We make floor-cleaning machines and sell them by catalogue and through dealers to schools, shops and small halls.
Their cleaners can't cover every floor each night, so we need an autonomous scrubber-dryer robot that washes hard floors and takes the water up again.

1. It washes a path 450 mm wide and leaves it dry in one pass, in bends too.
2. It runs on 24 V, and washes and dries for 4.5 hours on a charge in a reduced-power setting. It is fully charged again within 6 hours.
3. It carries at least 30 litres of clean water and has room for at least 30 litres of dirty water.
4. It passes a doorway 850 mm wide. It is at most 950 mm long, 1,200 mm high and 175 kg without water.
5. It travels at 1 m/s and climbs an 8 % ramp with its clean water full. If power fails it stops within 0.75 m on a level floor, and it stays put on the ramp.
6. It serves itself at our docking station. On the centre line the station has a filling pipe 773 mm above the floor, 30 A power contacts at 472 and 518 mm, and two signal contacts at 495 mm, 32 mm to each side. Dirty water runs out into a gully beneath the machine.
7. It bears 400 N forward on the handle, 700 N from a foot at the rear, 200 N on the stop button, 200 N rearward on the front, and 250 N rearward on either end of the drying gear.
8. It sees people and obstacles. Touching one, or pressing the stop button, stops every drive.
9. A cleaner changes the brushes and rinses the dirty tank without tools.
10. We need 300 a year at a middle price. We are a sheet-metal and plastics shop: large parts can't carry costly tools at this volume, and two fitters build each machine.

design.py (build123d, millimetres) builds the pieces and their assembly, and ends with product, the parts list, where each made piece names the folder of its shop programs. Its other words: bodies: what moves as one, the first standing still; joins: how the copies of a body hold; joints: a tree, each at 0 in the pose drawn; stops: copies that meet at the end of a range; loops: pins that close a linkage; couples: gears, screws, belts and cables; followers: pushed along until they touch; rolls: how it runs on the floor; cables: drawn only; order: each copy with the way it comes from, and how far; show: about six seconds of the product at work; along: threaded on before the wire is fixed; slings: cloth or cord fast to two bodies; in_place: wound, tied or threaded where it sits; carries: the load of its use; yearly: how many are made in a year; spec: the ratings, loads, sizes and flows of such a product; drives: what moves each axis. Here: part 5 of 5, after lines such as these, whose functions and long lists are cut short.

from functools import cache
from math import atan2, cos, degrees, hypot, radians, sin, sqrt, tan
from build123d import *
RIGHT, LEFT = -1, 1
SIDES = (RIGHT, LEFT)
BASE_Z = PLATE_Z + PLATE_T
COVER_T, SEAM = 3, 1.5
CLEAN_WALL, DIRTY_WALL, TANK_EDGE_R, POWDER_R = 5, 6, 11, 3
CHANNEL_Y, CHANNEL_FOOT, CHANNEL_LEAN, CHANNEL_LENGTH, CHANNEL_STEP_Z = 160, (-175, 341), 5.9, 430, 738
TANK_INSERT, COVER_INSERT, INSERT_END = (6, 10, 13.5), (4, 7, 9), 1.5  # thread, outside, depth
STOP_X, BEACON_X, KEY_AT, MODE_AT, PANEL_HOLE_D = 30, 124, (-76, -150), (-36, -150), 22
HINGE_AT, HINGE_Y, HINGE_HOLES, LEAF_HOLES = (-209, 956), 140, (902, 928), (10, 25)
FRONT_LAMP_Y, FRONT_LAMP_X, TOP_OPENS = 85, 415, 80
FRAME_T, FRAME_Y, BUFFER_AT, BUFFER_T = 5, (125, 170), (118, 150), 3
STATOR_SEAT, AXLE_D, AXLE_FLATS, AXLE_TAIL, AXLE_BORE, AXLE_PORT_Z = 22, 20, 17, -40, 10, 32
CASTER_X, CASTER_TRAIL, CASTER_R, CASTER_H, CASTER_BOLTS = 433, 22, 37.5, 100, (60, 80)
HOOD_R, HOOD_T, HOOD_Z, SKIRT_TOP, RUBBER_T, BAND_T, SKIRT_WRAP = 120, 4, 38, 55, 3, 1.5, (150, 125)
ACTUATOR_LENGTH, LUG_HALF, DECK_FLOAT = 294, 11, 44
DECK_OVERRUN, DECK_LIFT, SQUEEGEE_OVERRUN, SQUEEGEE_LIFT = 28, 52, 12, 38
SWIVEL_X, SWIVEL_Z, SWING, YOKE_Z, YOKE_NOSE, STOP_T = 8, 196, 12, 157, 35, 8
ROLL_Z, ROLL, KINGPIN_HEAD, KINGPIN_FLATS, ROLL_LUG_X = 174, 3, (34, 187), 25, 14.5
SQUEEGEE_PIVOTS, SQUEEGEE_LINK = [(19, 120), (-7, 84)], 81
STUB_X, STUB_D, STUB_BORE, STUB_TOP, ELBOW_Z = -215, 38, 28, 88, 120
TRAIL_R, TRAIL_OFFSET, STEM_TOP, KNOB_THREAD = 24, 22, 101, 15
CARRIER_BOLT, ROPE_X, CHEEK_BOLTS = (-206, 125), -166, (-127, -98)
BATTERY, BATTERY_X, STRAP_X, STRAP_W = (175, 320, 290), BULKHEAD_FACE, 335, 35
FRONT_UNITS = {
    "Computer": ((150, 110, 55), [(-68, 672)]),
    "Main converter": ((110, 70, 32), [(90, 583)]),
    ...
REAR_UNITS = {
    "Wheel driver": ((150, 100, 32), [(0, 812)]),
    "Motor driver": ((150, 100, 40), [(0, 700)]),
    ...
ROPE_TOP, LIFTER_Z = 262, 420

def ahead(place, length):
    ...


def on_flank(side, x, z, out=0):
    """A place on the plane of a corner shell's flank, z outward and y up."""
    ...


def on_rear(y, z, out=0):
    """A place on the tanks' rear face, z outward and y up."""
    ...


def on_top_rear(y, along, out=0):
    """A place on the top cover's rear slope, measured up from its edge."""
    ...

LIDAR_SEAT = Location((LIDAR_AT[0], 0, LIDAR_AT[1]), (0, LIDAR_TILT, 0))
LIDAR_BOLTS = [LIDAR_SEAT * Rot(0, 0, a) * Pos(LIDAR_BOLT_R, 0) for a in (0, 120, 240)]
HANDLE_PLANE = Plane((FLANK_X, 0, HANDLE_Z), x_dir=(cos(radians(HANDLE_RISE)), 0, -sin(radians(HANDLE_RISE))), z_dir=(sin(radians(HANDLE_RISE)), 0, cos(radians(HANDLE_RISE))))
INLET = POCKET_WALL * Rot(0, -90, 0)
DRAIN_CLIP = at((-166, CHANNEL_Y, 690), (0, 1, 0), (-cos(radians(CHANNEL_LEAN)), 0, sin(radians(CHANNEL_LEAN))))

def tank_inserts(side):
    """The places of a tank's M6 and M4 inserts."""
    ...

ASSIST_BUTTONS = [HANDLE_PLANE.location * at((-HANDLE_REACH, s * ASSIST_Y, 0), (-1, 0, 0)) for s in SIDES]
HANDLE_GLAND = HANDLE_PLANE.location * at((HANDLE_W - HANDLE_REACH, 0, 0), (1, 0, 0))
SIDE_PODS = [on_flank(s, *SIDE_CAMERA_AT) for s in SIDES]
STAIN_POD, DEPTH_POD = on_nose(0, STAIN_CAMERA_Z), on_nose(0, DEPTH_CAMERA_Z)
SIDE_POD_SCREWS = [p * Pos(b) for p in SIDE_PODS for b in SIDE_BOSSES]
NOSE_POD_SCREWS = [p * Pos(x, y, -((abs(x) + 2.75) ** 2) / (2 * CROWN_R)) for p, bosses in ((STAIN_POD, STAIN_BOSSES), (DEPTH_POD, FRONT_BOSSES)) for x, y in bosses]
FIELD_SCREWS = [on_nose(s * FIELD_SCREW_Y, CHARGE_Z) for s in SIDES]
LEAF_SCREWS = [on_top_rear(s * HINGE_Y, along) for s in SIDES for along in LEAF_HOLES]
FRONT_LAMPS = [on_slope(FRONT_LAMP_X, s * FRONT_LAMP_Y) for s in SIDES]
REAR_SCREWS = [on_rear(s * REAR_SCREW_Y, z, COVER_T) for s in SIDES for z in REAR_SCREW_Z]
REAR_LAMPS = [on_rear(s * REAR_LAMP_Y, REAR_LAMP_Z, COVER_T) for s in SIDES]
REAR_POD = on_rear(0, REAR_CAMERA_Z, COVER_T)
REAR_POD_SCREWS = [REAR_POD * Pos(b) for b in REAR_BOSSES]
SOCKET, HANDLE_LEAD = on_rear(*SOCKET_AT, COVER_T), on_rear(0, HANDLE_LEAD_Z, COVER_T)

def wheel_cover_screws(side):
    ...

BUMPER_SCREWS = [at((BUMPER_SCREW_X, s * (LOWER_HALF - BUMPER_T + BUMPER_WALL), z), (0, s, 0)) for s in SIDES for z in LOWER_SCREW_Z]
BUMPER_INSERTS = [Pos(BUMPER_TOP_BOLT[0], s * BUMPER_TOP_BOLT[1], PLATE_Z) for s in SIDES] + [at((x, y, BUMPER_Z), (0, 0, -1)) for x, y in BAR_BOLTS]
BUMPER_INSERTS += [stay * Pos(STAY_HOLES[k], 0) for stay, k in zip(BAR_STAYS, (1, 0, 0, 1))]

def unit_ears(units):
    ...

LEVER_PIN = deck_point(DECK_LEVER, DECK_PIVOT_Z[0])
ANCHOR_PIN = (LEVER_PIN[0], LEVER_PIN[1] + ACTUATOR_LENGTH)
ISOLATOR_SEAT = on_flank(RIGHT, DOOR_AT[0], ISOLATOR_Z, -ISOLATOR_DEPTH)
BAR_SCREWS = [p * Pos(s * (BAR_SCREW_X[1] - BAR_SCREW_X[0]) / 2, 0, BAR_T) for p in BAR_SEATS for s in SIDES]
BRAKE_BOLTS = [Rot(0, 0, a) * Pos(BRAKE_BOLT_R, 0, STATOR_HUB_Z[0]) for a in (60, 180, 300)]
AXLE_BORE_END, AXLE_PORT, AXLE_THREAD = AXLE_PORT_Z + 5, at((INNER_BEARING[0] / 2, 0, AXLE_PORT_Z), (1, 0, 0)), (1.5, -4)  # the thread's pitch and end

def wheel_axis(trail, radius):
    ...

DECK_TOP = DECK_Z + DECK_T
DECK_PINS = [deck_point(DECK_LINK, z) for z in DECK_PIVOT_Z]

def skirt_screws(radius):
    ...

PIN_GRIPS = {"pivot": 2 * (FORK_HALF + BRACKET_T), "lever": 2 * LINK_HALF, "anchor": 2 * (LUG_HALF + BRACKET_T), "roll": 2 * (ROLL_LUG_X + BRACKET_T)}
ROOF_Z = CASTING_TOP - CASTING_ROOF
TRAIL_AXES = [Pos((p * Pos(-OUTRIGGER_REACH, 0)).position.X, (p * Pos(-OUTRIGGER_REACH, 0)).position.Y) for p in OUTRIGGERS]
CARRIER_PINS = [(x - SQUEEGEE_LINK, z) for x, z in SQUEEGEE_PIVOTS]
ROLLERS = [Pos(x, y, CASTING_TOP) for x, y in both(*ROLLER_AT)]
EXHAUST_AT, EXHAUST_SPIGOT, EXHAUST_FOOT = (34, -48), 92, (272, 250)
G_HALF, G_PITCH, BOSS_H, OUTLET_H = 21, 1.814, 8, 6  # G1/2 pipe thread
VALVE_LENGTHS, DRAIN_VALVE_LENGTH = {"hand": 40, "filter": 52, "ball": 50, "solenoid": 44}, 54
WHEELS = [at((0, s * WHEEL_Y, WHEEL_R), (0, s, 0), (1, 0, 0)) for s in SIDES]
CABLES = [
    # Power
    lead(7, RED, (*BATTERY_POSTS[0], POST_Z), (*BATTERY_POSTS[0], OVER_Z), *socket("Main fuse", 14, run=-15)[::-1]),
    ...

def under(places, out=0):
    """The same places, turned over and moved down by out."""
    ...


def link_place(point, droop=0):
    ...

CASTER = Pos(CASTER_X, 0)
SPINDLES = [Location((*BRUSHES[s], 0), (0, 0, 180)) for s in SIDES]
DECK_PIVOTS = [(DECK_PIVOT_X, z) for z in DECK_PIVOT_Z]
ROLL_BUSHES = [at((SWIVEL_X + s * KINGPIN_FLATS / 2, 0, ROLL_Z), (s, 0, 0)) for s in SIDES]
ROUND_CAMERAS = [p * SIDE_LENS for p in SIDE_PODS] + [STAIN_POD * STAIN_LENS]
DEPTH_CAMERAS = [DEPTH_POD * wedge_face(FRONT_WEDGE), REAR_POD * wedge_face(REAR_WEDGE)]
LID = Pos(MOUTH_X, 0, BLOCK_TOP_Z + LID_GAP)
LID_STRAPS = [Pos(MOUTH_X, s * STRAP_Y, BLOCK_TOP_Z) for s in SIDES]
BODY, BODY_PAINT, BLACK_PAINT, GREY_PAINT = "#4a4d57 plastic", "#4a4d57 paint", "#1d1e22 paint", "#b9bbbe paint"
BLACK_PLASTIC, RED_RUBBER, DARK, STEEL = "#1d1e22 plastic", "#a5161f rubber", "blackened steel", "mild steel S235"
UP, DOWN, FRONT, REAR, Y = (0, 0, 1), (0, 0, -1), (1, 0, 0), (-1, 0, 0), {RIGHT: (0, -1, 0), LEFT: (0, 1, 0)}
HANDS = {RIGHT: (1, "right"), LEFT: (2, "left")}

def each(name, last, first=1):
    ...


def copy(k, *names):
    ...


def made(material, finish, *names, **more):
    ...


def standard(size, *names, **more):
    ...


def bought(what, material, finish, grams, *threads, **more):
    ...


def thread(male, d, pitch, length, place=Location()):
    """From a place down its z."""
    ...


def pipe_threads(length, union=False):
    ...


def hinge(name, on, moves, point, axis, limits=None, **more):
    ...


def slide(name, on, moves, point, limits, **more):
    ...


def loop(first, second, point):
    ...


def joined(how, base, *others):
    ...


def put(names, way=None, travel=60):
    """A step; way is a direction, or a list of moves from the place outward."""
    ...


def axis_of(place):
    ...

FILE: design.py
def put_along(name, places, travel=30, first=1):
    """Steps that bring each copy down the z of its place."""
    ways = {}
    for k, place in enumerate(places, first):
        ways.setdefault(axis_of(place), []).append(f"{name}-{k}")
    return [put(names, way, travel) for way, names in ways.items()]


def group(name, steps, way, travel=60):
    return [{"group": name, "steps": steps}, put("@" + name, way, travel)]


def wheel_steps(side):
    (k, hand), out, back = HANDS[side], Y[side], Y[-side]
    cover = [put(f"Hub cover-{k}"), put(f"Shaft seal-{k}", back), put(copy(k, "Cover bearing inner ring", "Cover bearing outer ring"), out)]
    shell = [put(f"Hub shell-{k}"), put(f"Encoder ring-{k}", back, 90), put(f"Rotor-{k}", back, 90), put(f"Tyre-{k}", out)]
    stator = [put(f"Stator-{k}"), put(copy(k, "Brake", "Brake disc"), back), put(each("Brake screw", 3 * k, 3 * k - 2), out), put(f"Encoder head-{k}", out)]
    steps = [put(f"Axle-{k}"), *group(f"{hand} hub cover", cover, out, 110), put(f"Circlip-{k}", out, 90), *group(f"{hand} stator", stator, out, 100)]
    steps += [put(copy(k, "Shell bearing inner ring", "Shell bearing outer ring"), out), *group(f"{hand} hub shell", shell, out, 100), put(each("Hub screw", 6 * k, 6 * k - 5), back)]
    return [*group(f"{hand} wheel", steps, out, 120), put(f"Axle washer-{k}", back, 40), put(f"Axle nut-{k}", back, 40)]


def link_steps(name, first, way, travel):
    """A link with its four bushes."""
    return group(name.lower(), [put(name), *[put([f"Link bush-{first + n}", f"Link bush-{first + n + 2}"], Y[s], 15) for n, s in enumerate(SIDES)]], way, travel)


def clips(*numbers):
    return [f"Pin clip-{k}" for k in numbers]


def pinned(*numbers):
    return [f"Pivot pin-{k}" for k in numbers] + clips(*numbers)


def pin_steps(*numbers):
    return [put([f"Pivot pin-{k}" for k in numbers], Y[RIGHT], 125), put(clips(*numbers), REAR, 20)]


def brush_steps(side):
    k, hand = HANDS[side]
    hub = [put(f"Brush hub-{k}"), put(each("Drive pin", 3 * k, 3 * k - 2) + each("Brush magnet", 3 * k, 3 * k - 2), DOWN)]
    return [put(copy(k, "Brush motor", "Brush shaft"), UP), put(each("Motor screw", 4 * k, 4 * k - 3), UP, 200), *group(f"{hand} brush hub", hub, DOWN), put(f"Hub set screw-{k}", REAR, 160)]


def blade_steps(side):
    k, hand = HANDS[side]
    steps = [put(f"Blade guard-{k}"), put(f"Side blade-{k}", Y[-side]), put(f"Blade strip-{k}", Y[-side]), put(each("Blade screw", 4 * k, 4 * k - 3), Y[side])]
    return [*group(f"{hand} side blade", steps, Y[side]), put(each("Guard screw", 2 * k, 2 * k - 1), Y[side])]


def mount_steps(name, camera, place, face):
    """The camera goes into its mount from behind, and both onto the cover."""
    out = Vector(axis_of(place))
    return group(name.lower(), [put(name), put(camera, [Vector(axis_of(face)) * -6, out * -40])], out)


def weld_plugs(side):
    """Each plug of a tank: its copy, its insert's copy and its place."""
    before = [(side == LEFT) * len(places) for places in tank_inserts(RIGHT)]
    return [(f"{kind} plug-{k}", f"{kind} insert-{k}", place) for kind, first, places in zip(("Tank", "Cover"), before, tank_inserts(side)) for k, place in enumerate(places, first + 1)]


def plug_steps(side):
    return [put([plug, insert], axis_of(place), 20) for plug, insert, place in weld_plugs(side)]


FRAME_STEPS = [
    put("Frame plate-1"), put(each("Rail", 2) + each("Wheel bracket", 2) + ["Caster bracket-1", "Tail rail-1"] + each("Cover tab", 4), DOWN), put(["Swivel beam-1", "Link beam-1"], DOWN, 170), put(["Swivel boss-1", "Swing stop-1"], DOWN), put(each("Link cheek", 2), DOWN),
    put(["Bulkhead-1", "Battery stop-1"], UP), put(each("Nose pad", 2), FRONT), put("Shelf-1", REAR, 200), put(each("Lift hanger", 2), REAR, 200), *[put(f"Side post-{HANDS[s][0]}", Y[s]) for s in SIDES], put("Isolator bracket-1", Y[LEFT]),
    put(each("Board standoff", 4), REAR), put("Swivel bush-1", UP), put("Swivel bush-2", DOWN), put("Pedal-1", REAR), put(each("Pedal screw", 2), DOWN),
    put(copy(1, "Caster plate", "Caster fork", "Caster wheel"), DOWN), put(each("Caster screw", 4), DOWN, 22), put(each("Caster nut", 4), UP, 20), put("Speaker-1", DOWN, 150), put(each("Speaker screw", 2), DOWN, 150),
    put(["Overflow grommet-1", *each("Plate grommet", 3), *each("Lead grommet", 2), *each("Lead clip", 4)], DOWN, 200), put(each("Harness screw", 7, 4), DOWN, 200), put(each("Trunk clip", 3), UP), put(each("Harness screw", 3), UP),
    put(["Deck actuator-1", "Deck rod-1"], DOWN, 400), put("Anchor pin-1", Y[RIGHT]), put(clips(10), REAR, 20),
]
CLEAN_TANK_STEPS = [
    put("Clean tank-1"), *plug_steps(LEFT), put([*each("Tank boss", 6, 3), "Tank outlet-2"], FRONT, 15), put("Overflow elbow-1", FRONT), put([*each("Float switch", 3, 2), "Check valve-1"], FRONT, 90),
    put("Fill cap-1", UP), *put_along("Hose clip", [DRAIN_CLIP]), *put_along("Clip screw", [DRAIN_CLIP]),
]
RECOVERY_TANK_STEPS = [
    put("Recovery tank-1"), *plug_steps(RIGHT), put([*each("Tank boss", 2), "Tank outlet-1"], FRONT, 15), put("Drain spigot-1", DOWN), put(["Float switch-1", "Sensor barb-1", "Intake seal-1"], FRONT, 90),
    *put_along("Inlet elbow", [INLET], 40), put("Debris bag-1", [Vector(axis_of(INLET)) * -25, (82, 150, 0), (0, 0, 200)]),
]
TANK_STEPS = [
    {"group": "clean tank", "steps": CLEAN_TANK_STEPS}, {"group": "recovery tank", "steps": RECOVERY_TANK_STEPS}, put("@clean tank"), put("@recovery tank", UP, 750),
    *[put(copy(k, "Hinge leaf", "Hinge flap"), REAR, 20) for k in (1, 2)], *put_along("Leaf screw", [on_rear(0, HINGE_HOLES[0])] * 4),
    *group("handle", [put("Handle-1"), put(each("Assist button", 2), axis_of(ASSIST_BUTTONS[0])), *put_along("Handle grommet", [HANDLE_GLAND])], -HANDLE_PLANE.x_dir),
]
DECK_STEPS = [
    put("Deck plate-1"), put(each("Deck cheek", 2) + each("Deck ear", 2), UP), put("Hood-1", DOWN),
    *link_steps("Deck link-1", 5, UP, 120), *pin_steps(4), *link_steps("Deck lever-1", 1, UP, 80), *pin_steps(2),
    *brush_steps(RIGHT), *brush_steps(LEFT), put("Deck tee-1", FRONT), put("Tee screw-1", UP, 15), put(each("Deck nozzle", 2), UP),
    put("Front skirt-1", DOWN), put("Skirt band-1", DOWN), *put_along("Skirt screw", skirt_screws(HOOD_R), 15), *blade_steps(RIGHT), *blade_steps(LEFT),
]
YOKE_STEPS = [
    put("Yoke-1"), put(each("Roll lug", 2), UP), *group("kingpin", [put("Kingpin-1"), *put_along("Link bush", ROLL_BUSHES, 15, 17)], UP), put("Roll pin-1", FRONT), put(clips(11), Y[RIGHT], 20),
]
CARRIER_STEPS = [
    put("Carrier-1"), put("Carrier fork-1", UP), put(each("Fork bolt", 2) + ["Eye bolt-1"], UP), put(each("Fork nut", 2) + ["Eye nut-1"], DOWN),
    *link_steps("Squeegee link-2", 13, FRONT, 60), *pin_steps(8), *link_steps("Squeegee link-1", 9, UP, 60), *pin_steps(6),
    *group("yoke", YOKE_STEPS, UP, 100), *pin_steps(5, 7),
]
SQUEEGEE_STEPS = [
    put("Squeegee body-1"), put(["Rear blade-1", "Front blade-1"], DOWN), put("Blade holder-1", DOWN), put(each("Washer", 10, 7), DOWN), put(each("Outrigger bolt", 4) + each("Roller bolt", 2), DOWN, 90), put(each("Outrigger", 2), UP),
    put(each("Roller sleeve", 2), UP), put(each("Roller", 2), UP), put(each("Washer", 6), UP), put(each("Dome nut", 6), UP), put("Squeegee elbow-1", UP),
    *[step for k in (1, 2) for step in group(f"trail caster {k}", [put(copy(k, "Trail stem", "Trail fork", "Trail wheel")), put(f"Stem nut-{k}", UP)], DOWN)], put(each("Star knob", 2), UP),
]
VALVE_STEPS = [put("Hand valve-1"), *[put(name, FRONT) for name in ("Water filter-1", "Ball valve-1", "Solenoid valve-1", "Hose barb-1")]]
REAR_PANEL_STEPS = [
    put("Rear panel-1"), put([name for unit, (_, places) in REAR_UNITS.items() for name in each(unit, len(places))], REAR), put(["Squeegee actuator-1", "Squeegee rod-1"], REAR),
    put(each("Rear unit screw", len(unit_ears(REAR_UNITS)) + 2), REAR),
]
BUMPER_STEPS = [put("Bumper-1"), *put_along("Bumper insert", BUMPER_INSERTS, 15), put(each("Bar bracket", 2), DOWN), put(each("Bracket screw", 2), DOWN)]
BUMPER_STEPS += [*group("bumper bar", [put("Bumper bar-1"), put(each("Bar stay", 4), UP), put("Safety edge-1", UP)], DOWN), put(each("Bracket screw", 6, 3), DOWN), *put_along("Bar screw", BAR_SCREWS, 15)]
PLATE_STEPS = [
    put("Charge carrier-1"), *[step for k in (1, 2) for step in group(f"power plate {k}", [put(f"Power plate-{k}"), put(f"Terminal stud-{k}", FRONT)], FRONT)], put(each("Signal plate", 2), FRONT),
    put(each("Plate screw", 8) + each("Terminal sleeve", 2), REAR), put(each("Cable lug", 2), REAR), put(each("Terminal nut", 2), REAR),
]
SHELL_STEPS = [
    put("Nose frame-1"), put(each("Nose pad", 4, 3), DOWN), put(each("Nose stay", 2), UP), put(copy(1, "Front panel", "Right corner shell", "Left corner shell"), FRONT, 450),
    *put_along("Field screw", FIELD_SCREWS), *put_along("Field nut", under(FIELD_SCREWS)),
    *mount_steps("Side camera mount-1", "Round camera-1", SIDE_PODS[0], ROUND_CAMERAS[0]), *mount_steps("Side camera mount-2", "Round camera-2", SIDE_PODS[1], ROUND_CAMERAS[1]), *put_along("Mount screw", under(SIDE_POD_SCREWS), 15),
    *mount_steps("Stain camera mount-1", "Round camera-3", STAIN_POD, ROUND_CAMERAS[2]), *mount_steps("Front camera mount-1", "Depth camera-1", DEPTH_POD, DEPTH_CAMERAS[0]), *put_along("Nose mount screw", under(NOSE_POD_SCREWS), 15),
    *group("fill port", [put("Fill port-1"), put("Fill coupling-1", FRONT), put("Coupling nut-1", REAR), put("Fill flap-1", FRONT)], REAR),
    put("Light housing-1", REAR), put("Fill light-1", FRONT), put(each("Light screw", 2), FRONT), *group("charging plates", PLATE_STEPS, REAR),
]
REAR_COVER_STEPS = [
    put("Rear cover-1"), *mount_steps("Rear camera mount-1", "Depth camera-2", REAR_POD, DEPTH_CAMERAS[1]), *put_along("Mount screw", under(REAR_POD_SCREWS), 15, 5),
    *put_along("Rear indicator", REAR_LAMPS), *put_along("Handle grommet", [HANDLE_LEAD], first=2), *put_along("Charge socket", [SOCKET], 45), *put_along("Socket nut", under([SOCKET]), 45),
]
TOP_STEPS = [
    put("Top cover-1"), put(["Screen-1", "Cover frame-1"], DOWN, 100), put(each("Cover buffer", 2), DOWN), put(["Stop button-1", "Stop button head-1"], UP), put(["Beacon base-1", "Beacon-1"], UP), put(["Key switch-1", "Mode switch-1"], UP), put(each("Panel nut", 4), DOWN),
]

CONTROL_UNITS = {
    "Computer": ("navigation computer 24 V 45 W, 32 TOPS, with USB hub and CAN", 1300), "Main converter": ("DC-DC converter 24 V to 24 V 150 W", 450), "Camera converter": ("DC-DC converter 24 V to 5 V 50 W", 140),
    "Lidar interface": ("lidar interface box 24 V", 110), "Inertial unit": ("inertial measurement unit 5 V", 40), "Serial converter": ("RS-485 to RS-232 converter 5 V", 35), "Amplifier": ("audio amplifier 24 V 20 W", 50),
    "Speaker": ("boxed speaker 20 W 8 ohm", 190), "Vacuum sensor": ("vacuum sensor 24 V, 0 to -30 kPa", 35), "Wheel driver": ("two-axis servo driver 24 V, 2 x 20 A, CAN, with brake outputs", 600), "Motor driver": ("three-channel motor driver 24 V, 3 x 25 A, CAN", 750),
    "Main contactor": ("DC contactor 100 A with mirror contact, coil 24 V", 330), "Charge contactor": ("DC contactor 40 A, coil 24 V", 150), "Main fuse": ("fuse 125 A in holder", 60), "Motor fuse": ("fuse 70 A in holder", 60),
    "Wheel fuse": ("fuse 40 A in holder", 60), "Control fuse": ("fuse 20 A in holder", 60), "Terminal block": ("terminal block 125 A", 140),
    "Plate fuse": ("fuse 40 A in holder", 60), "Socket fuse": ("fuse 40 A in holder", 60), "Key relay": ("off-delay relay 30 A, coil 24 V", 80), "Safety relay": ("safety relay 24 V for a two-channel stop and a safety edge, three 6 A contacts", 190),
    "Nose connector": ("keyed plug and socket, 2 x 40 A and 6 signal contacts", 70), "Tail connector": ("keyed plug and socket, 2 x 40 A and 12 signal contacts", 70),
}
CASTER_NAME, TRAIL_NAME, LIDAR_NAME = "twin-wheel swivel caster 75 mm, 120 kg, four-bolt plate", "swivel caster 48 mm with M8 stem", "lidar, 32 beams, 150 m, 24 V 10 W"
GEARMOTOR, DECK_ACTUATOR, SQUEEGEE_ACTUATOR = "DC gear motor 24 V 300 W, 270 rpm, keyed shaft", "linear actuator 24 V 36 W, 750 N, 80 mm stroke, with limit switches", "linear actuator 24 V 20 W, 400 N, 50 mm stroke, with limit switches"
STOP_NAME, BEACON_NAME, HINGE_NAME = "emergency stop button 22 mm, two closed contacts, 24 V", "LED beacon 24 V 3 W", "torque hinge 6 N m with stop"
BRAKE_NAME, PLUG_NAME = "spring-applied brake 24 V 14 W, 12 N m, 104 mm", "spin-weld boss with blind brass insert"
LID_LIFT = 60
PANEL_THREAD = thread(True, PANEL_HOLE_D, 1, 14)
SQUEEGEE_RISE = round(degrees(atan2(SQUEEGEE_LIFT, sqrt(SQUEEGEE_LINK**2 - SQUEEGEE_LIFT**2))), 1)

product = {
    "name": "Autonomous scrubber-dryer, 450 mm",
    "yearly": 300,
    "pieces": {
        **made("HDPE", BODY, "Recovery tank", "Clean tank", "Handle", "Bumper", "Recovery lid", "Right wheel cover", "Left wheel cover", "Cover lug"),
        **made("ABS", BODY_PAINT, "Front panel", "Right corner shell", "Left corner shell", "Top cover", "Nose cover", "Rear cover"),
        **made("stainless steel 304", BODY_PAINT, "Side cover"),
        **made("stainless steel 430", BODY_PAINT, "Side door"),
        **made(STEEL, BLACK_PAINT, "Frame plate", "Swivel beam", "Swivel boss", "Swing stop", "Link beam", "Link cheek", "Caster bracket", "Cover tab", "Tail rail", "Bulkhead", "Lift hanger", "Shelf", "Side post", "Battery stop"),
        **made(STEEL, BLACK_PAINT, "Deck plate", "Deck cheek", "Deck ear", "Hood", "Blade guard", "Deck lever", "Deck link", "Squeegee link", "Carrier", "Carrier fork"),
        **made(STEEL, BLACK_PAINT, "Isolator bracket", "Nose frame", "Nose pad", "Nose stay", "Wing bracket"),
        **made("structural steel S355", BLACK_PAINT, "Rail", "Wheel bracket"), **made("stainless steel 304", "stainless steel", "Yoke", "Roll lug", "Kingpin"), **made("aluminium 5052-H32", "aluminium", "Cover frame"),
        **made(STEEL, BLACK_PAINT, "Rear panel", "Lidar bracket", "Battery strap", "Bumper bar", "Bar bracket", "Bar stay", "Skirt band", "Blade strip"),
        **made(STEEL, GREY_PAINT, "Pedal", "Outrigger"),
        **made("steel C45", "zinc steel", "Axle", threads=[thread(True, AXLE_D, AXLE_THREAD[0], AXLE_THREAD[1] - AXLE_TAIL, Pos(0, 0, AXLE_THREAD[1]))]),
        **made("aluminium 6061-T6", "aluminium", "Hub shell", "Hub cover", "Brush hub"),
        **made("aluminium A356", GREY_PAINT, "Squeegee body"),
        **made("acetal (POM)", "#c9cbce plastic", "Roller", "Blade holder"),
        **made("rubber NR", RED_RUBBER, "Side blade", "Rear blade", "Front blade"),
        **made("rubber EPDM", "black rubber", "Front skirt", "Fill flap"), **made("foam", "black rubber", "Battery pad", "Lid seal"),
        **made("ABS", "#2b2d33 plastic", "Side camera mount", "Stain camera mount", "Front camera mount", "Rear camera mount", "Fill port", "Light housing", "Charge carrier"),
        **made("copper", "copper", "Power plate", "Signal plate"),
        **made("FR4", "green plastic", "Controller board"),
        **standard("ISO4762 M3x8", "Board screw"), **standard("ISO4762 M3x6", "Plate screw"), **standard("ISO4762 M4x8", "Front unit screw", "Rear unit screw", "Speaker screw", "Isolator screw"), **standard("ISO4762 M4x10", "Bulkhead screw"), **standard("ISO4762 M4x16", "Brake screw"),
        **standard("ISO4762 M5x8", "Harness screw"), **standard("ISO4762 M5x10", "Tee screw"), **standard("ISO4762 M5x16", "Lidar screw", "Lug screw"), **standard("ISO4762 M6x10", "Pedal screw", "Valve screw", "Strap screw", "Stay screw"), **standard("ISO4762 M6x12", "Foot screw"),
        **standard("ISO4762 M6x16", "Tank screw", "Panel screw"), **standard("ISO4762 M6x14", "Motor screw"), **standard("ISO4762 M6x30", "Outrigger bolt", "Roller bolt"),
        **standard("ISO7380 M4x8", "Bar screw", finish=DARK), **standard("ISO7380 M4x10", "Rear cover screw", "Leaf screw", "Skirt screw", "Blade screw", "Clip screw", "Wing screw", finish=DARK), **standard("ISO7380 M4x12", "Flap screw", "Hub screw", "Field screw", finish=DARK),
        **standard("ISO7380 M5x8", "Guard screw", finish=DARK), **standard("ISO7380 M5x10", "Side screw", finish=DARK), **standard("ISO7380 M5x12", "Bumper top screw", "Bracket screw", finish=DARK),
        **standard("ISO7380 M6x10", "Wheel cover screw", finish=DARK), **standard("ISO7380 M6x12", "Carrier screw", "Bumper screw", finish=DARK),
        **standard("ISO7380 M8x20", "Fork bolt", "Caster screw"), **standard("ISO4026 M5x8", "Hub set screw"), **standard("TAPPING 2.9x9.5", "Mount screw", "Light screw"), **standard("TAPPING 2.9x13", "Nose mount screw"),
        **standard("ISO4032 M8", "Stem nut"), **standard("ISO10511 M4", "Field nut"), **standard("ISO7040 M5", "Terminal nut"), **standard("ISO7040 M6", "Eye nut"), **standard("ISO7040 M8", "Fork nut", "Caster nut"), **standard("ISO10511 M20x1.5", "Axle nut"), **standard("DIN1587 M6", "Dome nut"),
        **standard("ISO7089 M6", "Washer", "Bumper washer"), **standard("ISO7089 M5", "Lug washer"), **standard("ISO7089 M20", "Axle washer"), **standard("DIN6799 8", "Pin clip"), **standard("DIN6799 15", "Kingpin clip"),
        **standard("MAGNET 20x5", "Brush magnet"), **standard("MAGNET 10x3", "Door magnet"),
        **standard("INSERT M5x8", "Bumper insert"), **standard("STANDOFF M3x12", "Board standoff"), **standard("STUD M5x20", "Terminal stud"),
        **standard("BEARING 6005", "Cover bearing inner ring", "Cover bearing outer ring"), **standard("BEARING 6003", "Shell bearing inner ring", "Shell bearing outer ring"),
        **{name: bought(what, "aluminium", "#2a2c31 paint", grams) for name, (what, grams) in CONTROL_UNITS.items()},
        "Isolator": bought("battery isolator switch 300 A with knob", "PA6", "#c4161c plastic", 220),
        "Circlip": bought("circlip DIN 471 25 x 1.2", "spring steel", "blackened steel", 1.9, flexible=True),
        "Shaft seal": bought("lip seal 30 x 40 x 5", "rubber NBR", "black rubber", 5),
        "Stator": bought("frameless outer-rotor motor 24 V 200 W, stator 100 x 44 mm", "steel", "copper", 2100),
        "Rotor": bought("frameless outer-rotor motor, magnet rotor 113 mm", "steel", "steel", 760),
        "Brake": bought(BRAKE_NAME, "steel", "zinc steel", 750, *[thread(False, 4, 0.7, 10, p) for p in BRAKE_BOLTS]), "Brake disc": bought(BRAKE_NAME, "aluminium", "#55585c plastic", 35),
        "Encoder ring": bought("magnetic pole ring 40 x 54", "steel", "black plastic", 25),
        "Encoder head": bought("magnetic encoder read head 5 V, 4096 pulses", "PBT", "black plastic", 4),
        "Tyre": bought("solid treaded tyre 150 x 46", "rubber", "black rubber", 320),
        "Caster plate": bought(CASTER_NAME, "steel", BLACK_PAINT, 260), "Caster fork": bought(CASTER_NAME, "steel", BLACK_PAINT, 330), "Caster wheel": bought(CASTER_NAME, "polyurethane", "#26272b plastic", 260),
        "Trail stem": bought(TRAIL_NAME, "steel", "zinc steel", 55, thread(True, 8, 1.25, 33, Pos(0, 0, STEM_TOP))), "Trail fork": bought(TRAIL_NAME, "steel", "zinc steel", 55), "Trail wheel": bought(TRAIL_NAME, "PA6", "#c9cbce plastic", 40),
        "Star knob": bought("star knob 34 mm, M8", "PA6", BLACK_PLASTIC, 16, thread(False, 8, 1.25, KNOB_THREAD, Rot(180, 0, 0))),
        "Roller sleeve": bought("spacer sleeve 6.2 x 10 x 17.5", "stainless steel", "stainless steel", 7),
        "Side spacer": bought("spacer 5.3 x 10 x 3", "PA6", BLACK_PLASTIC, 0.2), "Panel spacer": bought("spacer 6.4 x 14 x 3", "stainless steel", "stainless steel", 3),
        "Eye bolt": bought("eye bolt M6 with swaged rope loop", "stainless steel", "stainless steel", 15, thread(True, 6, 1, 13)),
        **{f"{kind.title()} pin": bought(f"headed clevis pin 10 h9, grip {grip:.0f}, with clip groove", "stainless steel", "stainless steel", round(0.62 * grip + 6)) for kind, grip in PIN_GRIPS.items()},
        "Link bush": bought("flanged plain bearing 10 x 12 x 5", "acetal (POM)", "#55585c plastic", 0.7), "Swivel bush": bought("flanged plain bearing 20 x 23 x 15", "acetal (POM)", "#55585c plastic", 3),
        "Brush motor": bought(GEARMOTOR, "steel", BLACK_PAINT, 5300), "Brush shaft": bought(GEARMOTOR, "steel", "steel", 200),
        "Brush": bought("disc brush 226 mm, PP bristles, with steel catch plate", "steel", BLACK_PLASTIC, 900),
        "Drive pin": bought("grooved pin ISO 8741 8 x 20", "stainless steel", "stainless steel", 8),
        "Deck actuator": bought(DECK_ACTUATOR, "aluminium", "aluminium", 950), "Deck rod": bought(DECK_ACTUATOR, "stainless steel", "stainless steel", 150),
        "Squeegee actuator": bought(SQUEEGEE_ACTUATOR, "aluminium", "aluminium", 800), "Squeegee rod": bought(SQUEEGEE_ACTUATOR, "stainless steel", "stainless steel", 110),
        "Battery": bought("LiFePO4 battery 24 V 140 Ah with protection board and thermistor", "ABS", "#2a2c31 plastic", 26000),
        "Vacuum motor": bought("tangential bypass vacuum motor 24 V 370 W with 40 mm intake tube", "steel", "zinc steel", 2400),
        "Intake seal": bought("tank lip grommet for 40 mm tube", "rubber EPDM", "black rubber", 14),
        "Debris bag": bought("debris bag with elastic collar", "rubber EPDM", "#dcdcd8 rubber", 30),
        "Float cage": bought("float shut-off cage with ball and air filter", "PP", "#dcdcd8 plastic", 90),
        "Suction hose": bought("corrugated suction hose 34 x 42", "rubber EPDM", "black rubber", 380), "Drain hose": bought("corrugated drain hose 34 x 42", "rubber EPDM", "black rubber", 450),
        "Exhaust hose": bought("corrugated exhaust hose 34 x 42", "rubber EPDM", "black rubber", 280),
        "Inlet elbow": bought("hose elbow 42 mm with spigot", "rubber EPDM", "black rubber", 55), "Squeegee elbow": bought("hose elbow 42 mm with cuff", "rubber EPDM", "black rubber", 55),
        "Drain spigot": bought("spin-weld tank outlet, angled and barbed, for 34 mm hose", "HDPE", BLACK_PLASTIC, 85), "Hose clamp": bought("worm-drive hose clamp 32-50", "stainless steel", "stainless steel", 18),
        "Drain cap": bought("hose plug 34 mm", "rubber EPDM", "black rubber", 35),
        "Hose clip": bought("snap-in hose clip 42 mm", "PA6", BLACK_PLASTIC, 5), "Fill cap": bought("vented push-in tank cap 70 mm", "rubber EPDM", "#e3b512 rubber", 40),
        "Tank plug": bought(PLUG_NAME + " M6", "HDPE", BLACK_PLASTIC, 4), "Tank insert": bought(PLUG_NAME + " M6", "brass", "brass", 6.5, thread(False, 6, 1, TANK_INSERT[2])),
        "Cover plug": bought(PLUG_NAME + " M4", "HDPE", BLACK_PLASTIC, 1.5), "Cover insert": bought(PLUG_NAME + " M4", "brass", "brass", 2.3, thread(False, 4, 0.7, COVER_INSERT[2])),
        "Lid strap": bought("rubber tension strap 25 x 3 with two eyes, stretched by a quarter", "rubber EPDM", "black rubber", 26),
        "Lid stop": bought("push-in buffer 10 x 4", "PA6", BLACK_PLASTIC, 0.5), "Cover buffer": bought("rubber edge channel for 5 mm sheet, 20 long", "rubber EPDM", "black rubber", 2),
        "Strap knob": bought("strap knob M6", "stainless steel", "stainless steel", 5, thread(True, 6, 1, 10)),
        "Check valve": bought("non-return valve G1/2 with hose barb 12", "PP", "#dcdcd8 plastic", 12, thread(True, G_HALF, G_PITCH, 10)),
        "Tank boss": bought("spin-weld boss G1/2", "HDPE", BLACK_PLASTIC, 6, thread(False, G_HALF, G_PITCH, BOSS_H + CLEAN_WALL, Pos(0, 0, BOSS_H))),
        "Tank outlet": bought("spin-weld tank outlet G1/2 male", "HDPE", BLACK_PLASTIC, 9, thread(True, G_HALF, G_PITCH, 10, Pos(0, 0, OUTLET_H + 10))),
        "Float switch": bought("float switch 24 V, G1/2", "PP", "#dcdcd8 plastic", 25, thread(True, G_HALF, G_PITCH, 14)),
        "Hose barb": bought("hose barb G1/2 x 12", "PP", "#dcdcd8 plastic", 7, thread(True, G_HALF, G_PITCH, 10)),
        "Sensor barb": bought("hose barb G1/2 x 4", "PP", "#dcdcd8 plastic", 6, thread(True, G_HALF, G_PITCH, 10)),
        "Overflow elbow": bought("elbow hose barb G1/2 x 19", "PP", "#dcdcd8 plastic", 12, thread(True, G_HALF, G_PITCH, 10)), "Drain elbow": bought("elbow hose barb G1/2 x 12", "PP", "#dcdcd8 plastic", 11, thread(True, G_HALF, G_PITCH, 10)),
        "Fill coupling": bought("docking coupling G1/2 with lip seal, non-return valve and hose barb 12", "PP", BLACK_PLASTIC, 12, thread(True, G_HALF, G_PITCH, 16)),
        "Coupling nut": bought("back nut G1/2", "PP", BLACK_PLASTIC, 2, thread(False, G_HALF, G_PITCH, 6, Pos(0, 0, 6))),
        "Hand valve": bought("ball valve G1/2 with lever and union nut", "brass", "nickel", 150, *pipe_threads(VALVE_LENGTHS["hand"], True)),
        "Drain valve": bought("motorised ball valve G1/2 with union nut, 24 V 5 W", "brass", "#2f5fa8 plastic", 380, *pipe_threads(DRAIN_VALVE_LENGTH, True)),
        "Water filter": bought("in-line strainer G1/2", "PP", "#dcdcd8 plastic", 110, *pipe_threads(VALVE_LENGTHS["filter"])),
        "Ball valve": bought("motorised ball valve G1/2, 24 V 5 W", "brass", "#2f5fa8 plastic", 360, *pipe_threads(VALVE_LENGTHS["ball"])),
        "Solenoid valve": bought("direct-acting solenoid valve G1/2, 24 V 8 W", "brass", "brass", 380, *pipe_threads(VALVE_LENGTHS["solenoid"])),
        "Deck tee": bought("barbed tee 12 x 8 x 8 with foot", "PA6", BLACK_PLASTIC, 16), "Deck nozzle": bought("hose barb M10x1 x 8", "brass", "brass", 9, thread(True, 10, 1, 8)),
        "Lidar base": bought(LIDAR_NAME, "aluminium", "aluminium", 260, *[thread(False, 5, 0.8, 10, LIDAR_SEAT.inverse() * p) for p in under(LIDAR_BOLTS)]),
        "Lidar window": bought(LIDAR_NAME, "PC", "#0b0c10 plastic", 480), "Lidar cap": bought(LIDAR_NAME, "aluminium", "aluminium", 130),
        "Round camera": bought("USB camera module 5 V 1 W", "aluminium", "#0b0c10 plastic", 12), "Depth camera": bought("depth camera 5 V 3 W", "aluminium", "#0b0c10 plastic", 55),
        "Fill light": bought("LED fill light 24 V 10 W on aluminium plate", "aluminium", "#3b3e46 plastic", 60),
        "Front indicator": bought("RGB indicator lamp 24 V 1 W", "PC", "#19a7d8 plastic", 8), "Rear indicator": bought("RGB indicator lamp 24 V 1 W, oval", "PC", "#19a7d8 plastic", 8),
        "Safety edge": bought("pressure-sensitive safety edge 15 mm, 24 V, with 8k2 end resistor", "rubber EPDM", "black rubber", 140),
        "Assist button": bought("push button M16x1, 24 V", "stainless steel", "stainless steel", 16, thread(True, 16, 1, 12)),
        "Charge socket": bought("shrouded charging socket 24 V 30 A with pilot contact, M40", "PA6", BLACK_PLASTIC, 90, thread(True, 40, 1.5, 20)),

        "Terminal sleeve": bought("spacer sleeve 5.3 x 10 x 4", "copper", "copper", 2), "Cable lug": bought("cable lug 10 mm2, M5", "copper", "nickel", 6),
        "Socket nut": bought("lock nut M40x1.5", "PA6", BLACK_PLASTIC, 5, thread(False, 40, 1.5, 6, Pos(0, 0, 6))),
        "Screen": bought("touch screen 10.1 inch, 24 V 8 W", "glass", "#0b0c10 plastic", 750),
        "Stop button": bought(STOP_NAME, "aluminium", "aluminium", 45, PANEL_THREAD), "Stop button head": bought(STOP_NAME, "PA6", "#e01b24 plastic", 8),
        "Beacon base": bought(BEACON_NAME, "PA6", BLACK_PLASTIC, 30, PANEL_THREAD), "Beacon": bought(BEACON_NAME, "PC", "#efb95a plastic", 45),
        "Key switch": bought("key switch 22 mm, two contacts, 24 V", "zinc", BLACK_PLASTIC, 55, PANEL_THREAD), "Mode switch": bought("mode switch 22 mm, 24 V", "PA6", BLACK_PLASTIC, 30, PANEL_THREAD),
        "Panel nut": bought("lock nut M22x1", "PA6", BLACK_PLASTIC, 2, thread(False, PANEL_HOLE_D, 1, 5, Pos(0, 0, 5))),
        "Overflow grommet": bought("open grommet 30 mm", "rubber EPDM", "black rubber", 2), "Plate grommet": bought("open grommet 20 mm", "rubber EPDM", "black rubber", 1.2), "Lead grommet": bought("open grommet 12 mm", "rubber EPDM", "black rubber", 0.7),
        "Trunk clip": bought("P-clip 38 mm for cables, M5", "PA6", BLACK_PLASTIC, 5), "Lead clip": bought("P-clip 10 mm for cables, M5", "PA6", BLACK_PLASTIC, 1.6),
        "Handle grommet": bought("open grommet 8 mm", "rubber EPDM", "black rubber", 0.4),
        "Blanking plug": bought("blanking plug 8 mm", "rubber EPDM", "black rubber", 0.4),
        "Hinge leaf": bought(HINGE_NAME, "stainless steel", "blackened steel", 40),
        "Hinge flap": bought(HINGE_NAME, "stainless steel", "blackened steel", 30, *[thread(False, 4, 0.7, 4, on_top_rear(0, along, -COVER_T - FRAME_T)) for along in LEAF_HOLES]),
    },
    "bodies": {
        "frame": ["Frame plate-1"],
        **{f"{hand} wheel": copy(k, "Hub shell", "Hub cover", "Shaft seal", "Cover bearing outer ring", "Shell bearing outer ring", "Rotor", "Brake disc", "Encoder ring", "Tyre") + each("Hub screw", 6 * k, 6 * k - 5) for k, hand in HANDS.values()},
        "caster fork": ["Caster fork-1"], "caster wheel": ["Caster wheel-1"],
        "deck lever": ["Deck lever-1", *each("Link bush", 4)], "deck link": ["Deck link-1", *each("Link bush", 8, 5)],
        "deck actuator": ["Deck actuator-1", "Anchor pin-1", *clips(10)], "deck rod": ["Deck rod-1", "Lever pin-1", *clips(9)],
        "deck": copy(1, "Deck plate", "Hood", "Front skirt", "Skirt band", "Deck tee", "Tee screw") + each("Skirt screw", 5) + each("Blade screw", 8) + each("Guard screw", 4) + each("Motor screw", 8)
        + [name for k in (1, 2) for name in copy(k, "Deck cheek", "Deck ear", "Blade guard", "Side blade", "Blade strip", "Brush motor", "Deck nozzle") + pinned(2 * k)],
        **{f"{hand} brush": copy(k, "Brush shaft", "Brush hub", "Hub set screw", "Brush") + each("Drive pin", 3 * k, 3 * k - 2) + each("Brush magnet", 3 * k, 3 * k - 2) for k, hand in HANDS.values()},
        "kingpin": copy(1, "Kingpin", "Kingpin clip") + each("Link bush", 18, 17), "yoke": ["Yoke-1", "Roll pin-1", *clips(11), *each("Roll lug", 2), *pinned(5, 7)],
        "upper link": ["Squeegee link-1", *each("Link bush", 12, 9)], "lower link": ["Squeegee link-2", *each("Link bush", 16, 13)],
        "squeegee": copy(1, "Squeegee body", "Rear blade", "Front blade", "Blade holder", "Carrier", "Carrier fork", "Eye bolt", "Eye nut", "Squeegee elbow") + each("Outrigger bolt", 4) + each("Washer", 10) + each("Dome nut", 6)
        + [name for k in (1, 2) for name in copy(k, "Outrigger", "Trail stem", "Stem nut", "Star knob", "Roller bolt", "Roller sleeve", "Carrier screw", "Fork bolt", "Fork nut") + pinned(4 + 2 * k)],
        **{f"{hand} {name.lower()}": [f"{name}-{k}"] for k, hand in HANDS.values() for name in ("Trail fork", "Trail wheel", "Roller")},
        "squeegee rod": ["Squeegee rod-1"],
        "top cover": copy(1, "Top cover", "Cover frame", "Screen", "Stop button", "Stop button head", "Beacon base", "Beacon", "Key switch", "Mode switch") + each("Panel nut", 4) + each("Cover buffer", 2) + each("Hinge flap", 2) + each("Flap screw", 4),
        "recovery lid": ["Recovery lid-1", "Lid seal-1", *each("Lid stop", 4)],
        **{f"{hand} strap": [f"Lid strap-{k}"] for k, hand in HANDS.values()},
    },
    # Screws in metal go in with thread locker; pipe threads, the hub covers' spigots and the cables in the axles with sealant. Neither is listed
    "joins": [
        *joined("weld", "Frame plate-1", *each("Rail", 2), *each("Wheel bracket", 2), *each("Cover tab", 4), *each("Link cheek", 2), *each("Side post", 2), *copy(1, "Link beam", "Caster bracket", "Tail rail", "Bulkhead", "Battery stop")),
        *joined("weld", "Swivel beam-1", *each("Wheel bracket", 2), "Swivel boss-1", "Swing stop-1"), *joined("weld", "Link beam-1", *each("Rail", 2), *each("Link cheek", 2)),
        *joined("weld", "Shelf-1", "Bulkhead-1", *each("Lift hanger", 2), *each("Side post", 2)), *joined("weld", "Bulkhead-1", *each("Lift hanger", 2), *each("Nose pad", 2)), *joined("weld", "Side post-1", "Isolator bracket-1"),
        *joined("weld", "Deck plate-1", "Hood-1", *each("Deck cheek", 2), *each("Deck ear", 2)), *joined("weld", "Yoke-1", *each("Roll lug", 2)), *joined("weld", "Nose frame-1", *each("Nose pad", 4, 3), *each("Nose stay", 2)),
        *joined("weld", "Recovery tank-1", "Handle-1", "Drain spigot-1", "Tank outlet-1", *each("Tank boss", 2)), *joined("weld", "Clean tank-1", "Handle-1", "Tank outlet-2", *each("Tank boss", 6, 3)),
        *[[plug, tank, "weld"] for side, tank in ((RIGHT, "Recovery tank-1"), (LEFT, "Clean tank-1")) for plug, _, _ in weld_plugs(side)],
        *joined("press", "Recovery tank-1", "Inlet elbow-1", "Intake seal-1"), *joined("press", "Vacuum motor-1", "Float cage-1"), *joined("press", "Clean tank-1", "Fill cap-1"),
        *joined("press", "Bumper-1", *each("Bumper insert", 8)),
        *joined("press", "Frame plate-1", "Overflow grommet-1", *each("Plate grommet", 3), *each("Lead grommet", 2)), *joined("press", "Swivel boss-1", *each("Swivel bush", 2)), *joined("press", "Bulkhead-1", *each("Board standoff", 4)),
        *joined("press", "Kingpin-1", *each("Link bush", 18, 17)), *joined("clamp", "Drain hose-1", "Hose clamp-1"),
        *[join for k, name in enumerate(("Deck lever-1", "Deck link-1", "Squeegee link-1", "Squeegee link-2")) for join in joined("press", name, *each("Link bush", 4 * k + 4, 4 * k + 1))],
        *[join for k in (1, 2) for join in (
            joined("press", f"Axle-{k}", *copy(k, "Stator", "Cover bearing inner ring", "Shell bearing inner ring")) + joined("glue", f"Stator-{k}", f"Encoder head-{k}")
            + joined("press", f"Hub cover-{k}", *copy(k, "Shaft seal", "Cover bearing outer ring"))
            + joined("press", f"Hub shell-{k}", f"Shell bearing outer ring-{k}") + joined("glue", f"Hub shell-{k}", *copy(k, "Rotor", "Encoder ring", "Tyre"))
            + joined("press", f"Brush hub-{k}", *each("Drive pin", 3 * k, 3 * k - 2)) + joined("glue", f"Brush hub-{k}", *each("Brush magnet", 3 * k, 3 * k - 2)) + joined("magnet", f"Brush-{k}", *each("Brush magnet", 3 * k, 3 * k - 2))
            + joined("glue", f"Side post-{k}", *each("Door magnet", 2 * k, 2 * k - 1)) + joined("magnet", f"Side door-{k}", *each("Door magnet", 2 * k, 2 * k - 1)) + joined("press", f"Side cover-{k}", f"Blanking plug-{k}")
            + joined("glue", f"Side camera mount-{k}", f"Round camera-{k}") + joined("press", f"Power plate-{k}", f"Terminal stud-{k}") + joined("glue", "Nose cover-1", f"Wing bracket-{k}"))],
        *joined("press", "Inlet elbow-1", "Suction hose-1", "Debris bag-1"), *joined("press", "Squeegee body-1", "Squeegee elbow-1"), *joined("press", "Drain hose-1", "Drain spigot-1", "Drain cap-1"),
        ["Handle grommet-1", "Handle-1", "press"], ["Handle grommet-2", "Rear cover-1", "press"],
        *joined("press", "Exhaust hose-1", "Vacuum motor-1", "Frame plate-1"), *joined("weld", "Bumper bar-1", *each("Bar stay", 4)), ["Cover lug-1", "Right wheel cover-1", "weld"], ["Cover lug-2", "Left wheel cover-1", "weld"],
        *joined("glue", "Nose frame-1", *copy(1, "Front panel", "Right corner shell", "Left corner shell")),
        *joined("glue", "Front panel-1", "Fill port-1", "Light housing-1", "Charge carrier-1"), *joined("glue", "Fill port-1", "Fill flap-1"), *joined("glue", "Stain camera mount-1", "Round camera-3"),
        *joined("glue", "Front camera mount-1", "Depth camera-1"), *joined("glue", "Rear camera mount-1", "Depth camera-2"), *joined("glue", "Nose cover-1", *each("Front indicator", 2)), *joined("glue", "Rear cover-1", *each("Rear indicator", 2)),
        *joined("glue", "Top cover-1", "Screen-1", "Cover frame-1"), *joined("glue", "Cover frame-1", *each("Cover buffer", 2)),
        *joined("press", "Recovery lid-1", "Lid seal-1"), *joined("snap", "Recovery lid-1", *each("Lid stop", 4)), *joined("glue", "Battery strap-1", "Battery pad-1"), *joined("glue", "Bumper bar-1", "Safety edge-1"),
    ],
    "joints": [
        *[hinge(f"{hand} wheel", "frame", f"{hand} wheel", WHEELS[k - 1].position, Y[LEFT]) for k, hand in HANDS.values()],
        hinge("caster swivel", "frame", "caster fork", CASTER.position, UP),
        hinge("caster wheel", "caster fork", "caster wheel", (CASTER_X - CASTER_TRAIL, CASTER_R), Y[LEFT]),
        slide("deck float", "frame", "deck actuator", link_place(ANCHOR_PIN).position, (0, DECK_FLOAT), type="turn-slide", about=list(Y[LEFT])),
        slide("deck lift", "deck actuator", "deck rod", link_place(LEVER_PIN).position, (-DECK_OVERRUN, DECK_LIFT)),
        hinge("deck lever", "frame", "deck lever", DECK_PIVOTS[0], Y[LEFT]),
        hinge("deck link", "frame", "deck link", DECK_PIVOTS[1], Y[LEFT]),
        hinge("deck", "deck lever", "deck", DECK_PINS[0], Y[LEFT]),
        *[hinge(f"{hand} brush", "deck", f"{hand} brush", ahead(SPINDLES[k - 1], DECK_TOP).position, UP) for k, hand in HANDS.values()],
        hinge("squeegee swing", "frame", "kingpin", (SWIVEL_X, SWIVEL_Z), UP, (-SWING, SWING)),
        hinge("squeegee roll", "kingpin", "yoke", (SWIVEL_X, ROLL_Z), FRONT, (-ROLL, ROLL), after={"squeegee lift": SQUEEGEE_LIFT}),
        slide("squeegee lift", "frame", "squeegee rod", (ROPE_X, 0, ROPE_TOP), (-SQUEEGEE_OVERRUN, SQUEEGEE_LIFT)),
        hinge("upper link", "yoke", "upper link", SQUEEGEE_PIVOTS[0], Y[LEFT]),
        hinge("lower link", "yoke", "lower link", SQUEEGEE_PIVOTS[1], Y[LEFT]),
        hinge("squeegee", "upper link", "squeegee", CARRIER_PINS[0], Y[LEFT], (-SQUEEGEE_RISE, round(SQUEEGEE_RISE * SQUEEGEE_OVERRUN / SQUEEGEE_LIFT, 2))),
        *[joint for k, hand in HANDS.values() for joint in (
            hinge(f"{hand} trail swivel", "squeegee", f"{hand} trail fork", TRAIL_AXES[k - 1].position, UP),
            hinge(f"{hand} trail wheel", f"{hand} trail fork", f"{hand} trail wheel", (TRAIL_AXES[k - 1] * wheel_axis(TRAIL_OFFSET, TRAIL_R)).position, Y[LEFT]),
            hinge(f"{hand} roller", "squeegee", f"{hand} roller", ROLLERS[k - 1].position, UP))],
        hinge("top cover", "frame", "top cover", HINGE_AT, Y[RIGHT], (0, TOP_OPENS), holds_by=["Hinge leaf-1", "Hinge flap-1"]),
        *[slide(f"{hand} strap", "frame", f"{hand} strap", LID_STRAPS[k - 1].position, (0, LID_LIFT), comes_out=True, holds_by="hand", after={"top cover": TOP_OPENS}) for k, hand in HANDS.values()],
        slide("recovery lid", "frame", "recovery lid", LID.position, (0, LID_LIFT), comes_out=True, holds_by="hand", after={"top cover": TOP_OPENS, "right strap": LID_LIFT, "left strap": LID_LIFT}),
    ],
    "loops": [loop("deck rod", "deck lever", LEVER_PIN), loop("deck link", "deck", DECK_PINS[1]), loop("lower link", "squeegee", CARRIER_PINS[1])],
    # The rope's ratio isn't quite even, and on a level floor it goes slack in the overrun
    "couples": [{"follows": "squeegee", "drive": "squeegee lift", "ratio": round(-SQUEEGEE_RISE / SQUEEGEE_LIFT, 4), "cable": True}],
    "followers": [{"joint": "deck float.slide", "between": ["Anchor pin-1", "Lift hanger-1"], "toward": -1}],  # the floor lifts it off in the overrun
    "stops": [
        *[{"joint": "squeegee swing", "at": s * SWING, "between": ["Yoke-1", "Swing stop-1"]} for s in SIDES],
        *[{"joint": "squeegee roll", "at": s * ROLL, "between": ["Yoke-1", "Kingpin-1"]} for s in SIDES],
        *[{"joint": "deck float.slide", "at": end, "between": ["Anchor pin-1", "Lift hanger-1"]} for end in (0, DECK_FLOAT)],
        {"joint": "top cover", "at": 0, "between": ["Cover buffer-1", "Recovery tank-1"]}, {"joint": "top cover", "at": TOP_OPENS, "between": ["Hinge flap-1", "Hinge leaf-1"]},
    ],
    "slings": [["Suction hose-1", "frame", "squeegee"]],
    "rolls": {"along": list(FRONT), "wheels": [["right wheel", "Tyre-1"], ["left wheel", "Tyre-2"], ["caster wheel", "Caster wheel-1"]]},
    "drives": [
        # Two brakes of 12 N m stop 230 kg from 1.2 m/s in 0.5 m, and hold it on a slope of 14 %
        *[{"joint": f"{hand} wheel", "by": copy(k, "Stator", "Rotor"), "rated": 10, "peak": 23, "speed": 917, "brake": True} for k, hand in HANDS.values()],
        *[{"joint": f"{hand} brush", "by": copy(k, "Brush motor", "Brush shaft"), "rated": 8.5, "peak": 17, "speed": 1620} for k, hand in HANDS.values()],
        # The actuators have no brakes: their screws lock themselves
        {"joint": "deck lift", "by": ["Deck actuator-1", "Deck rod-1"], "rated": 750, "peak": 1000, "speed": 15, "brake": True},
        {"joint": "squeegee lift", "by": ["Squeegee actuator-1", "Squeegee rod-1"], "rated": 400, "peak": 500, "speed": 15, "brake": True},
    ],
    "cables": CABLES,  # the small hoses and the lifting rope stand among them
    "order": [
        *FRAME_STEPS,
        *group("tanks", TANK_STEPS, UP, 800), put(each("Tank screw", 8), DOWN, 450), *group("water valves", VALVE_STEPS, [(12, 0, 0), (0, 0, 90), (300, 0, 0)]), put("Valve screw-1", UP),
        *group("drain valve", [put("Drain valve-1"), put("Drain elbow-1", FRONT)], [(12, 0, 0), (0, 0, 40), (300, 0, 0)]),
        *wheel_steps(RIGHT), *wheel_steps(LEFT),
        *group("deck", DECK_STEPS, DOWN, 300), *pin_steps(1, 3), put("Lever pin-1", Y[RIGHT], 360), put(clips(9), REAR, 20), put(each("Brush", 2), DOWN),
        *group("squeegee", [*SQUEEGEE_STEPS, *group("carrier", CARRIER_STEPS, FRONT, 100), put(each("Carrier screw", 2), UP)], DOWN, 200), put("Kingpin clip-1", REAR, 30),
        {"put": ["Suction hose-1"], "in_place": "threaded"}, put("Hose clamp-1", Y[LEFT]), {"put": ["Drain hose-1"], "in_place": "threaded"}, *put_along("Drain cap", [Rot(0, CHANNEL_LEAN, 0)], 20),
        put("Lidar bracket-1", FRONT), put(each("Bulkhead screw", 5, 4), FRONT, 250),
        *group("nose cover", [put("Nose cover-1"), put(each("Wing bracket", 2), DOWN), *put_along("Front indicator", FRONT_LAMPS)], UP), put(each("Wing screw", 2), UP),
        put(copy(1, "Lidar base", "Lidar window", "Lidar cap"), UP), *put_along("Lidar screw", under(LIDAR_BOLTS), 150),
        put("Battery-1", [(0, 0, 14), (250, 0, 0)]), *group("battery strap", [put("Battery strap-1"), put("Battery pad-1", DOWN, BATTERY[2] + 30)], UP, BATTERY[2] + 20), put(each("Strap screw", 2) + ["Hose barb-2"], UP),
        put("Vacuum motor-1", FRONT, 250), put("Float cage-1", [(-70, 0, 0), (0, 0, 200)]), put([f"{unit}-1" for unit in FRONT_UNITS] + ["Controller board-1"], FRONT),
        put(each("Front unit screw", len(unit_ears(FRONT_UNITS))) + each("Board screw", 4) + each("Bulkhead screw", 3), FRONT), {"put": ["Exhaust hose-1"], "in_place": "threaded"},
        put(each("Panel spacer", 4), REAR), *group("rear panel", REAR_PANEL_STEPS, REAR, 200), put(each("Panel screw", 4), REAR), *group("rear cover", REAR_COVER_STEPS, [(-40, 0, 0), (0, 0, -30), (-200, 0, 0)]), *put_along("Rear cover screw", REAR_SCREWS),
        *put_along("Isolator", [ISOLATOR_SEAT], 100), *put_along("Isolator screw", [ISOLATOR_SEAT] * 2, 100),
        *group("bumper", BUMPER_STEPS, FRONT, 400), *put_along("Bumper washer", BUMPER_SCREWS), *put_along("Bumper screw", BUMPER_SCREWS), put(each("Bumper top screw", 2), UP),
        *[step for s, (k, hand) in HANDS.items() for step in group(f"{hand} wheel cover", [put(f"{hand.title()} wheel cover-1"), put(f"Cover lug-{k}", UP)], Y[s], 170)],
        *put_along("Wheel cover screw", wheel_cover_screws(RIGHT) + wheel_cover_screws(LEFT)), put(each("Lug washer", 2), DOWN, 20), put(each("Lug screw", 2), DOWN, 30),
        *group("front", SHELL_STEPS, FRONT, 450), put(each("Stay screw", 2), UP), put(each("Foot screw", 2), DOWN, 200),
        *[step for s, (k, _) in HANDS.items() for out in [axis_of(on_flank(s, 0, BASE_Z))] for step in (
            put([f"Side spacer-{k}", *each("Door magnet", 2 * k, 2 * k - 1)], out), put(f"Side cover-{k}", out), put([*each("Side screw", 3 * k, 3 * k - 2), f"Blanking plug-{k}", f"Side door-{k}"], out))],
        *group("recovery lid", [put("Recovery lid-1"), put(["Lid seal-1", *each("Lid stop", 4)], DOWN)], UP), put(each("Strap knob", 4), UP), put(each("Lid strap", 2), UP),
        *group("top cover", TOP_STEPS, UP, 150), *put_along("Flap screw", LEAF_SCREWS),
    ],
    "show": [
        {"move": {"deck lift": DECK_LIFT, "squeegee lift": SQUEEGEE_LIFT}, "seconds": 1},
        {"light": True, "move": {"roll": 250}, "seconds": 1},
        {"move": {"deck lift": 0, "squeegee lift": 0}, "seconds": 1},
        {"move": {"roll": 650, "right brush": 1440, "left brush": -1440, "squeegee swing": 8}, "seconds": 1.5, "steady": True},
        {"move": {"roll": 1050, "right brush": 2880, "left brush": -2880, "squeegee swing": 0}, "seconds": 1.5, "steady": True},
        {"move": {"top cover": 60}, "seconds": 1},
    ],
    "carries": [{"on": ["Clean tank-1"], "newtons": 380}, {"on": ["Recovery tank-1"], "newtons": 360}],
    "spec": {
        "size": [850, 740, 1075], "grams": 150000, "volts": 24, "run_hours": 4.5,
        "loads": [{"on": name, "newtons": newtons, "way": list(way)} for name, newtons, way in (("Handle-1", 400, FRONT), ("Pedal-1", 700, DOWN), ("Stop button head-1", 200, DOWN), ("Bumper bar-1", 200, REAR), ("Roller-1", 250, REAR))],
        "flows": [{"of": "air", "bar": 0.15, "in": [STUB_X, 0, ROOF_Z], "out": [*EXHAUST_FOOT, BASE_Z], "bore": 25}],
    },
}
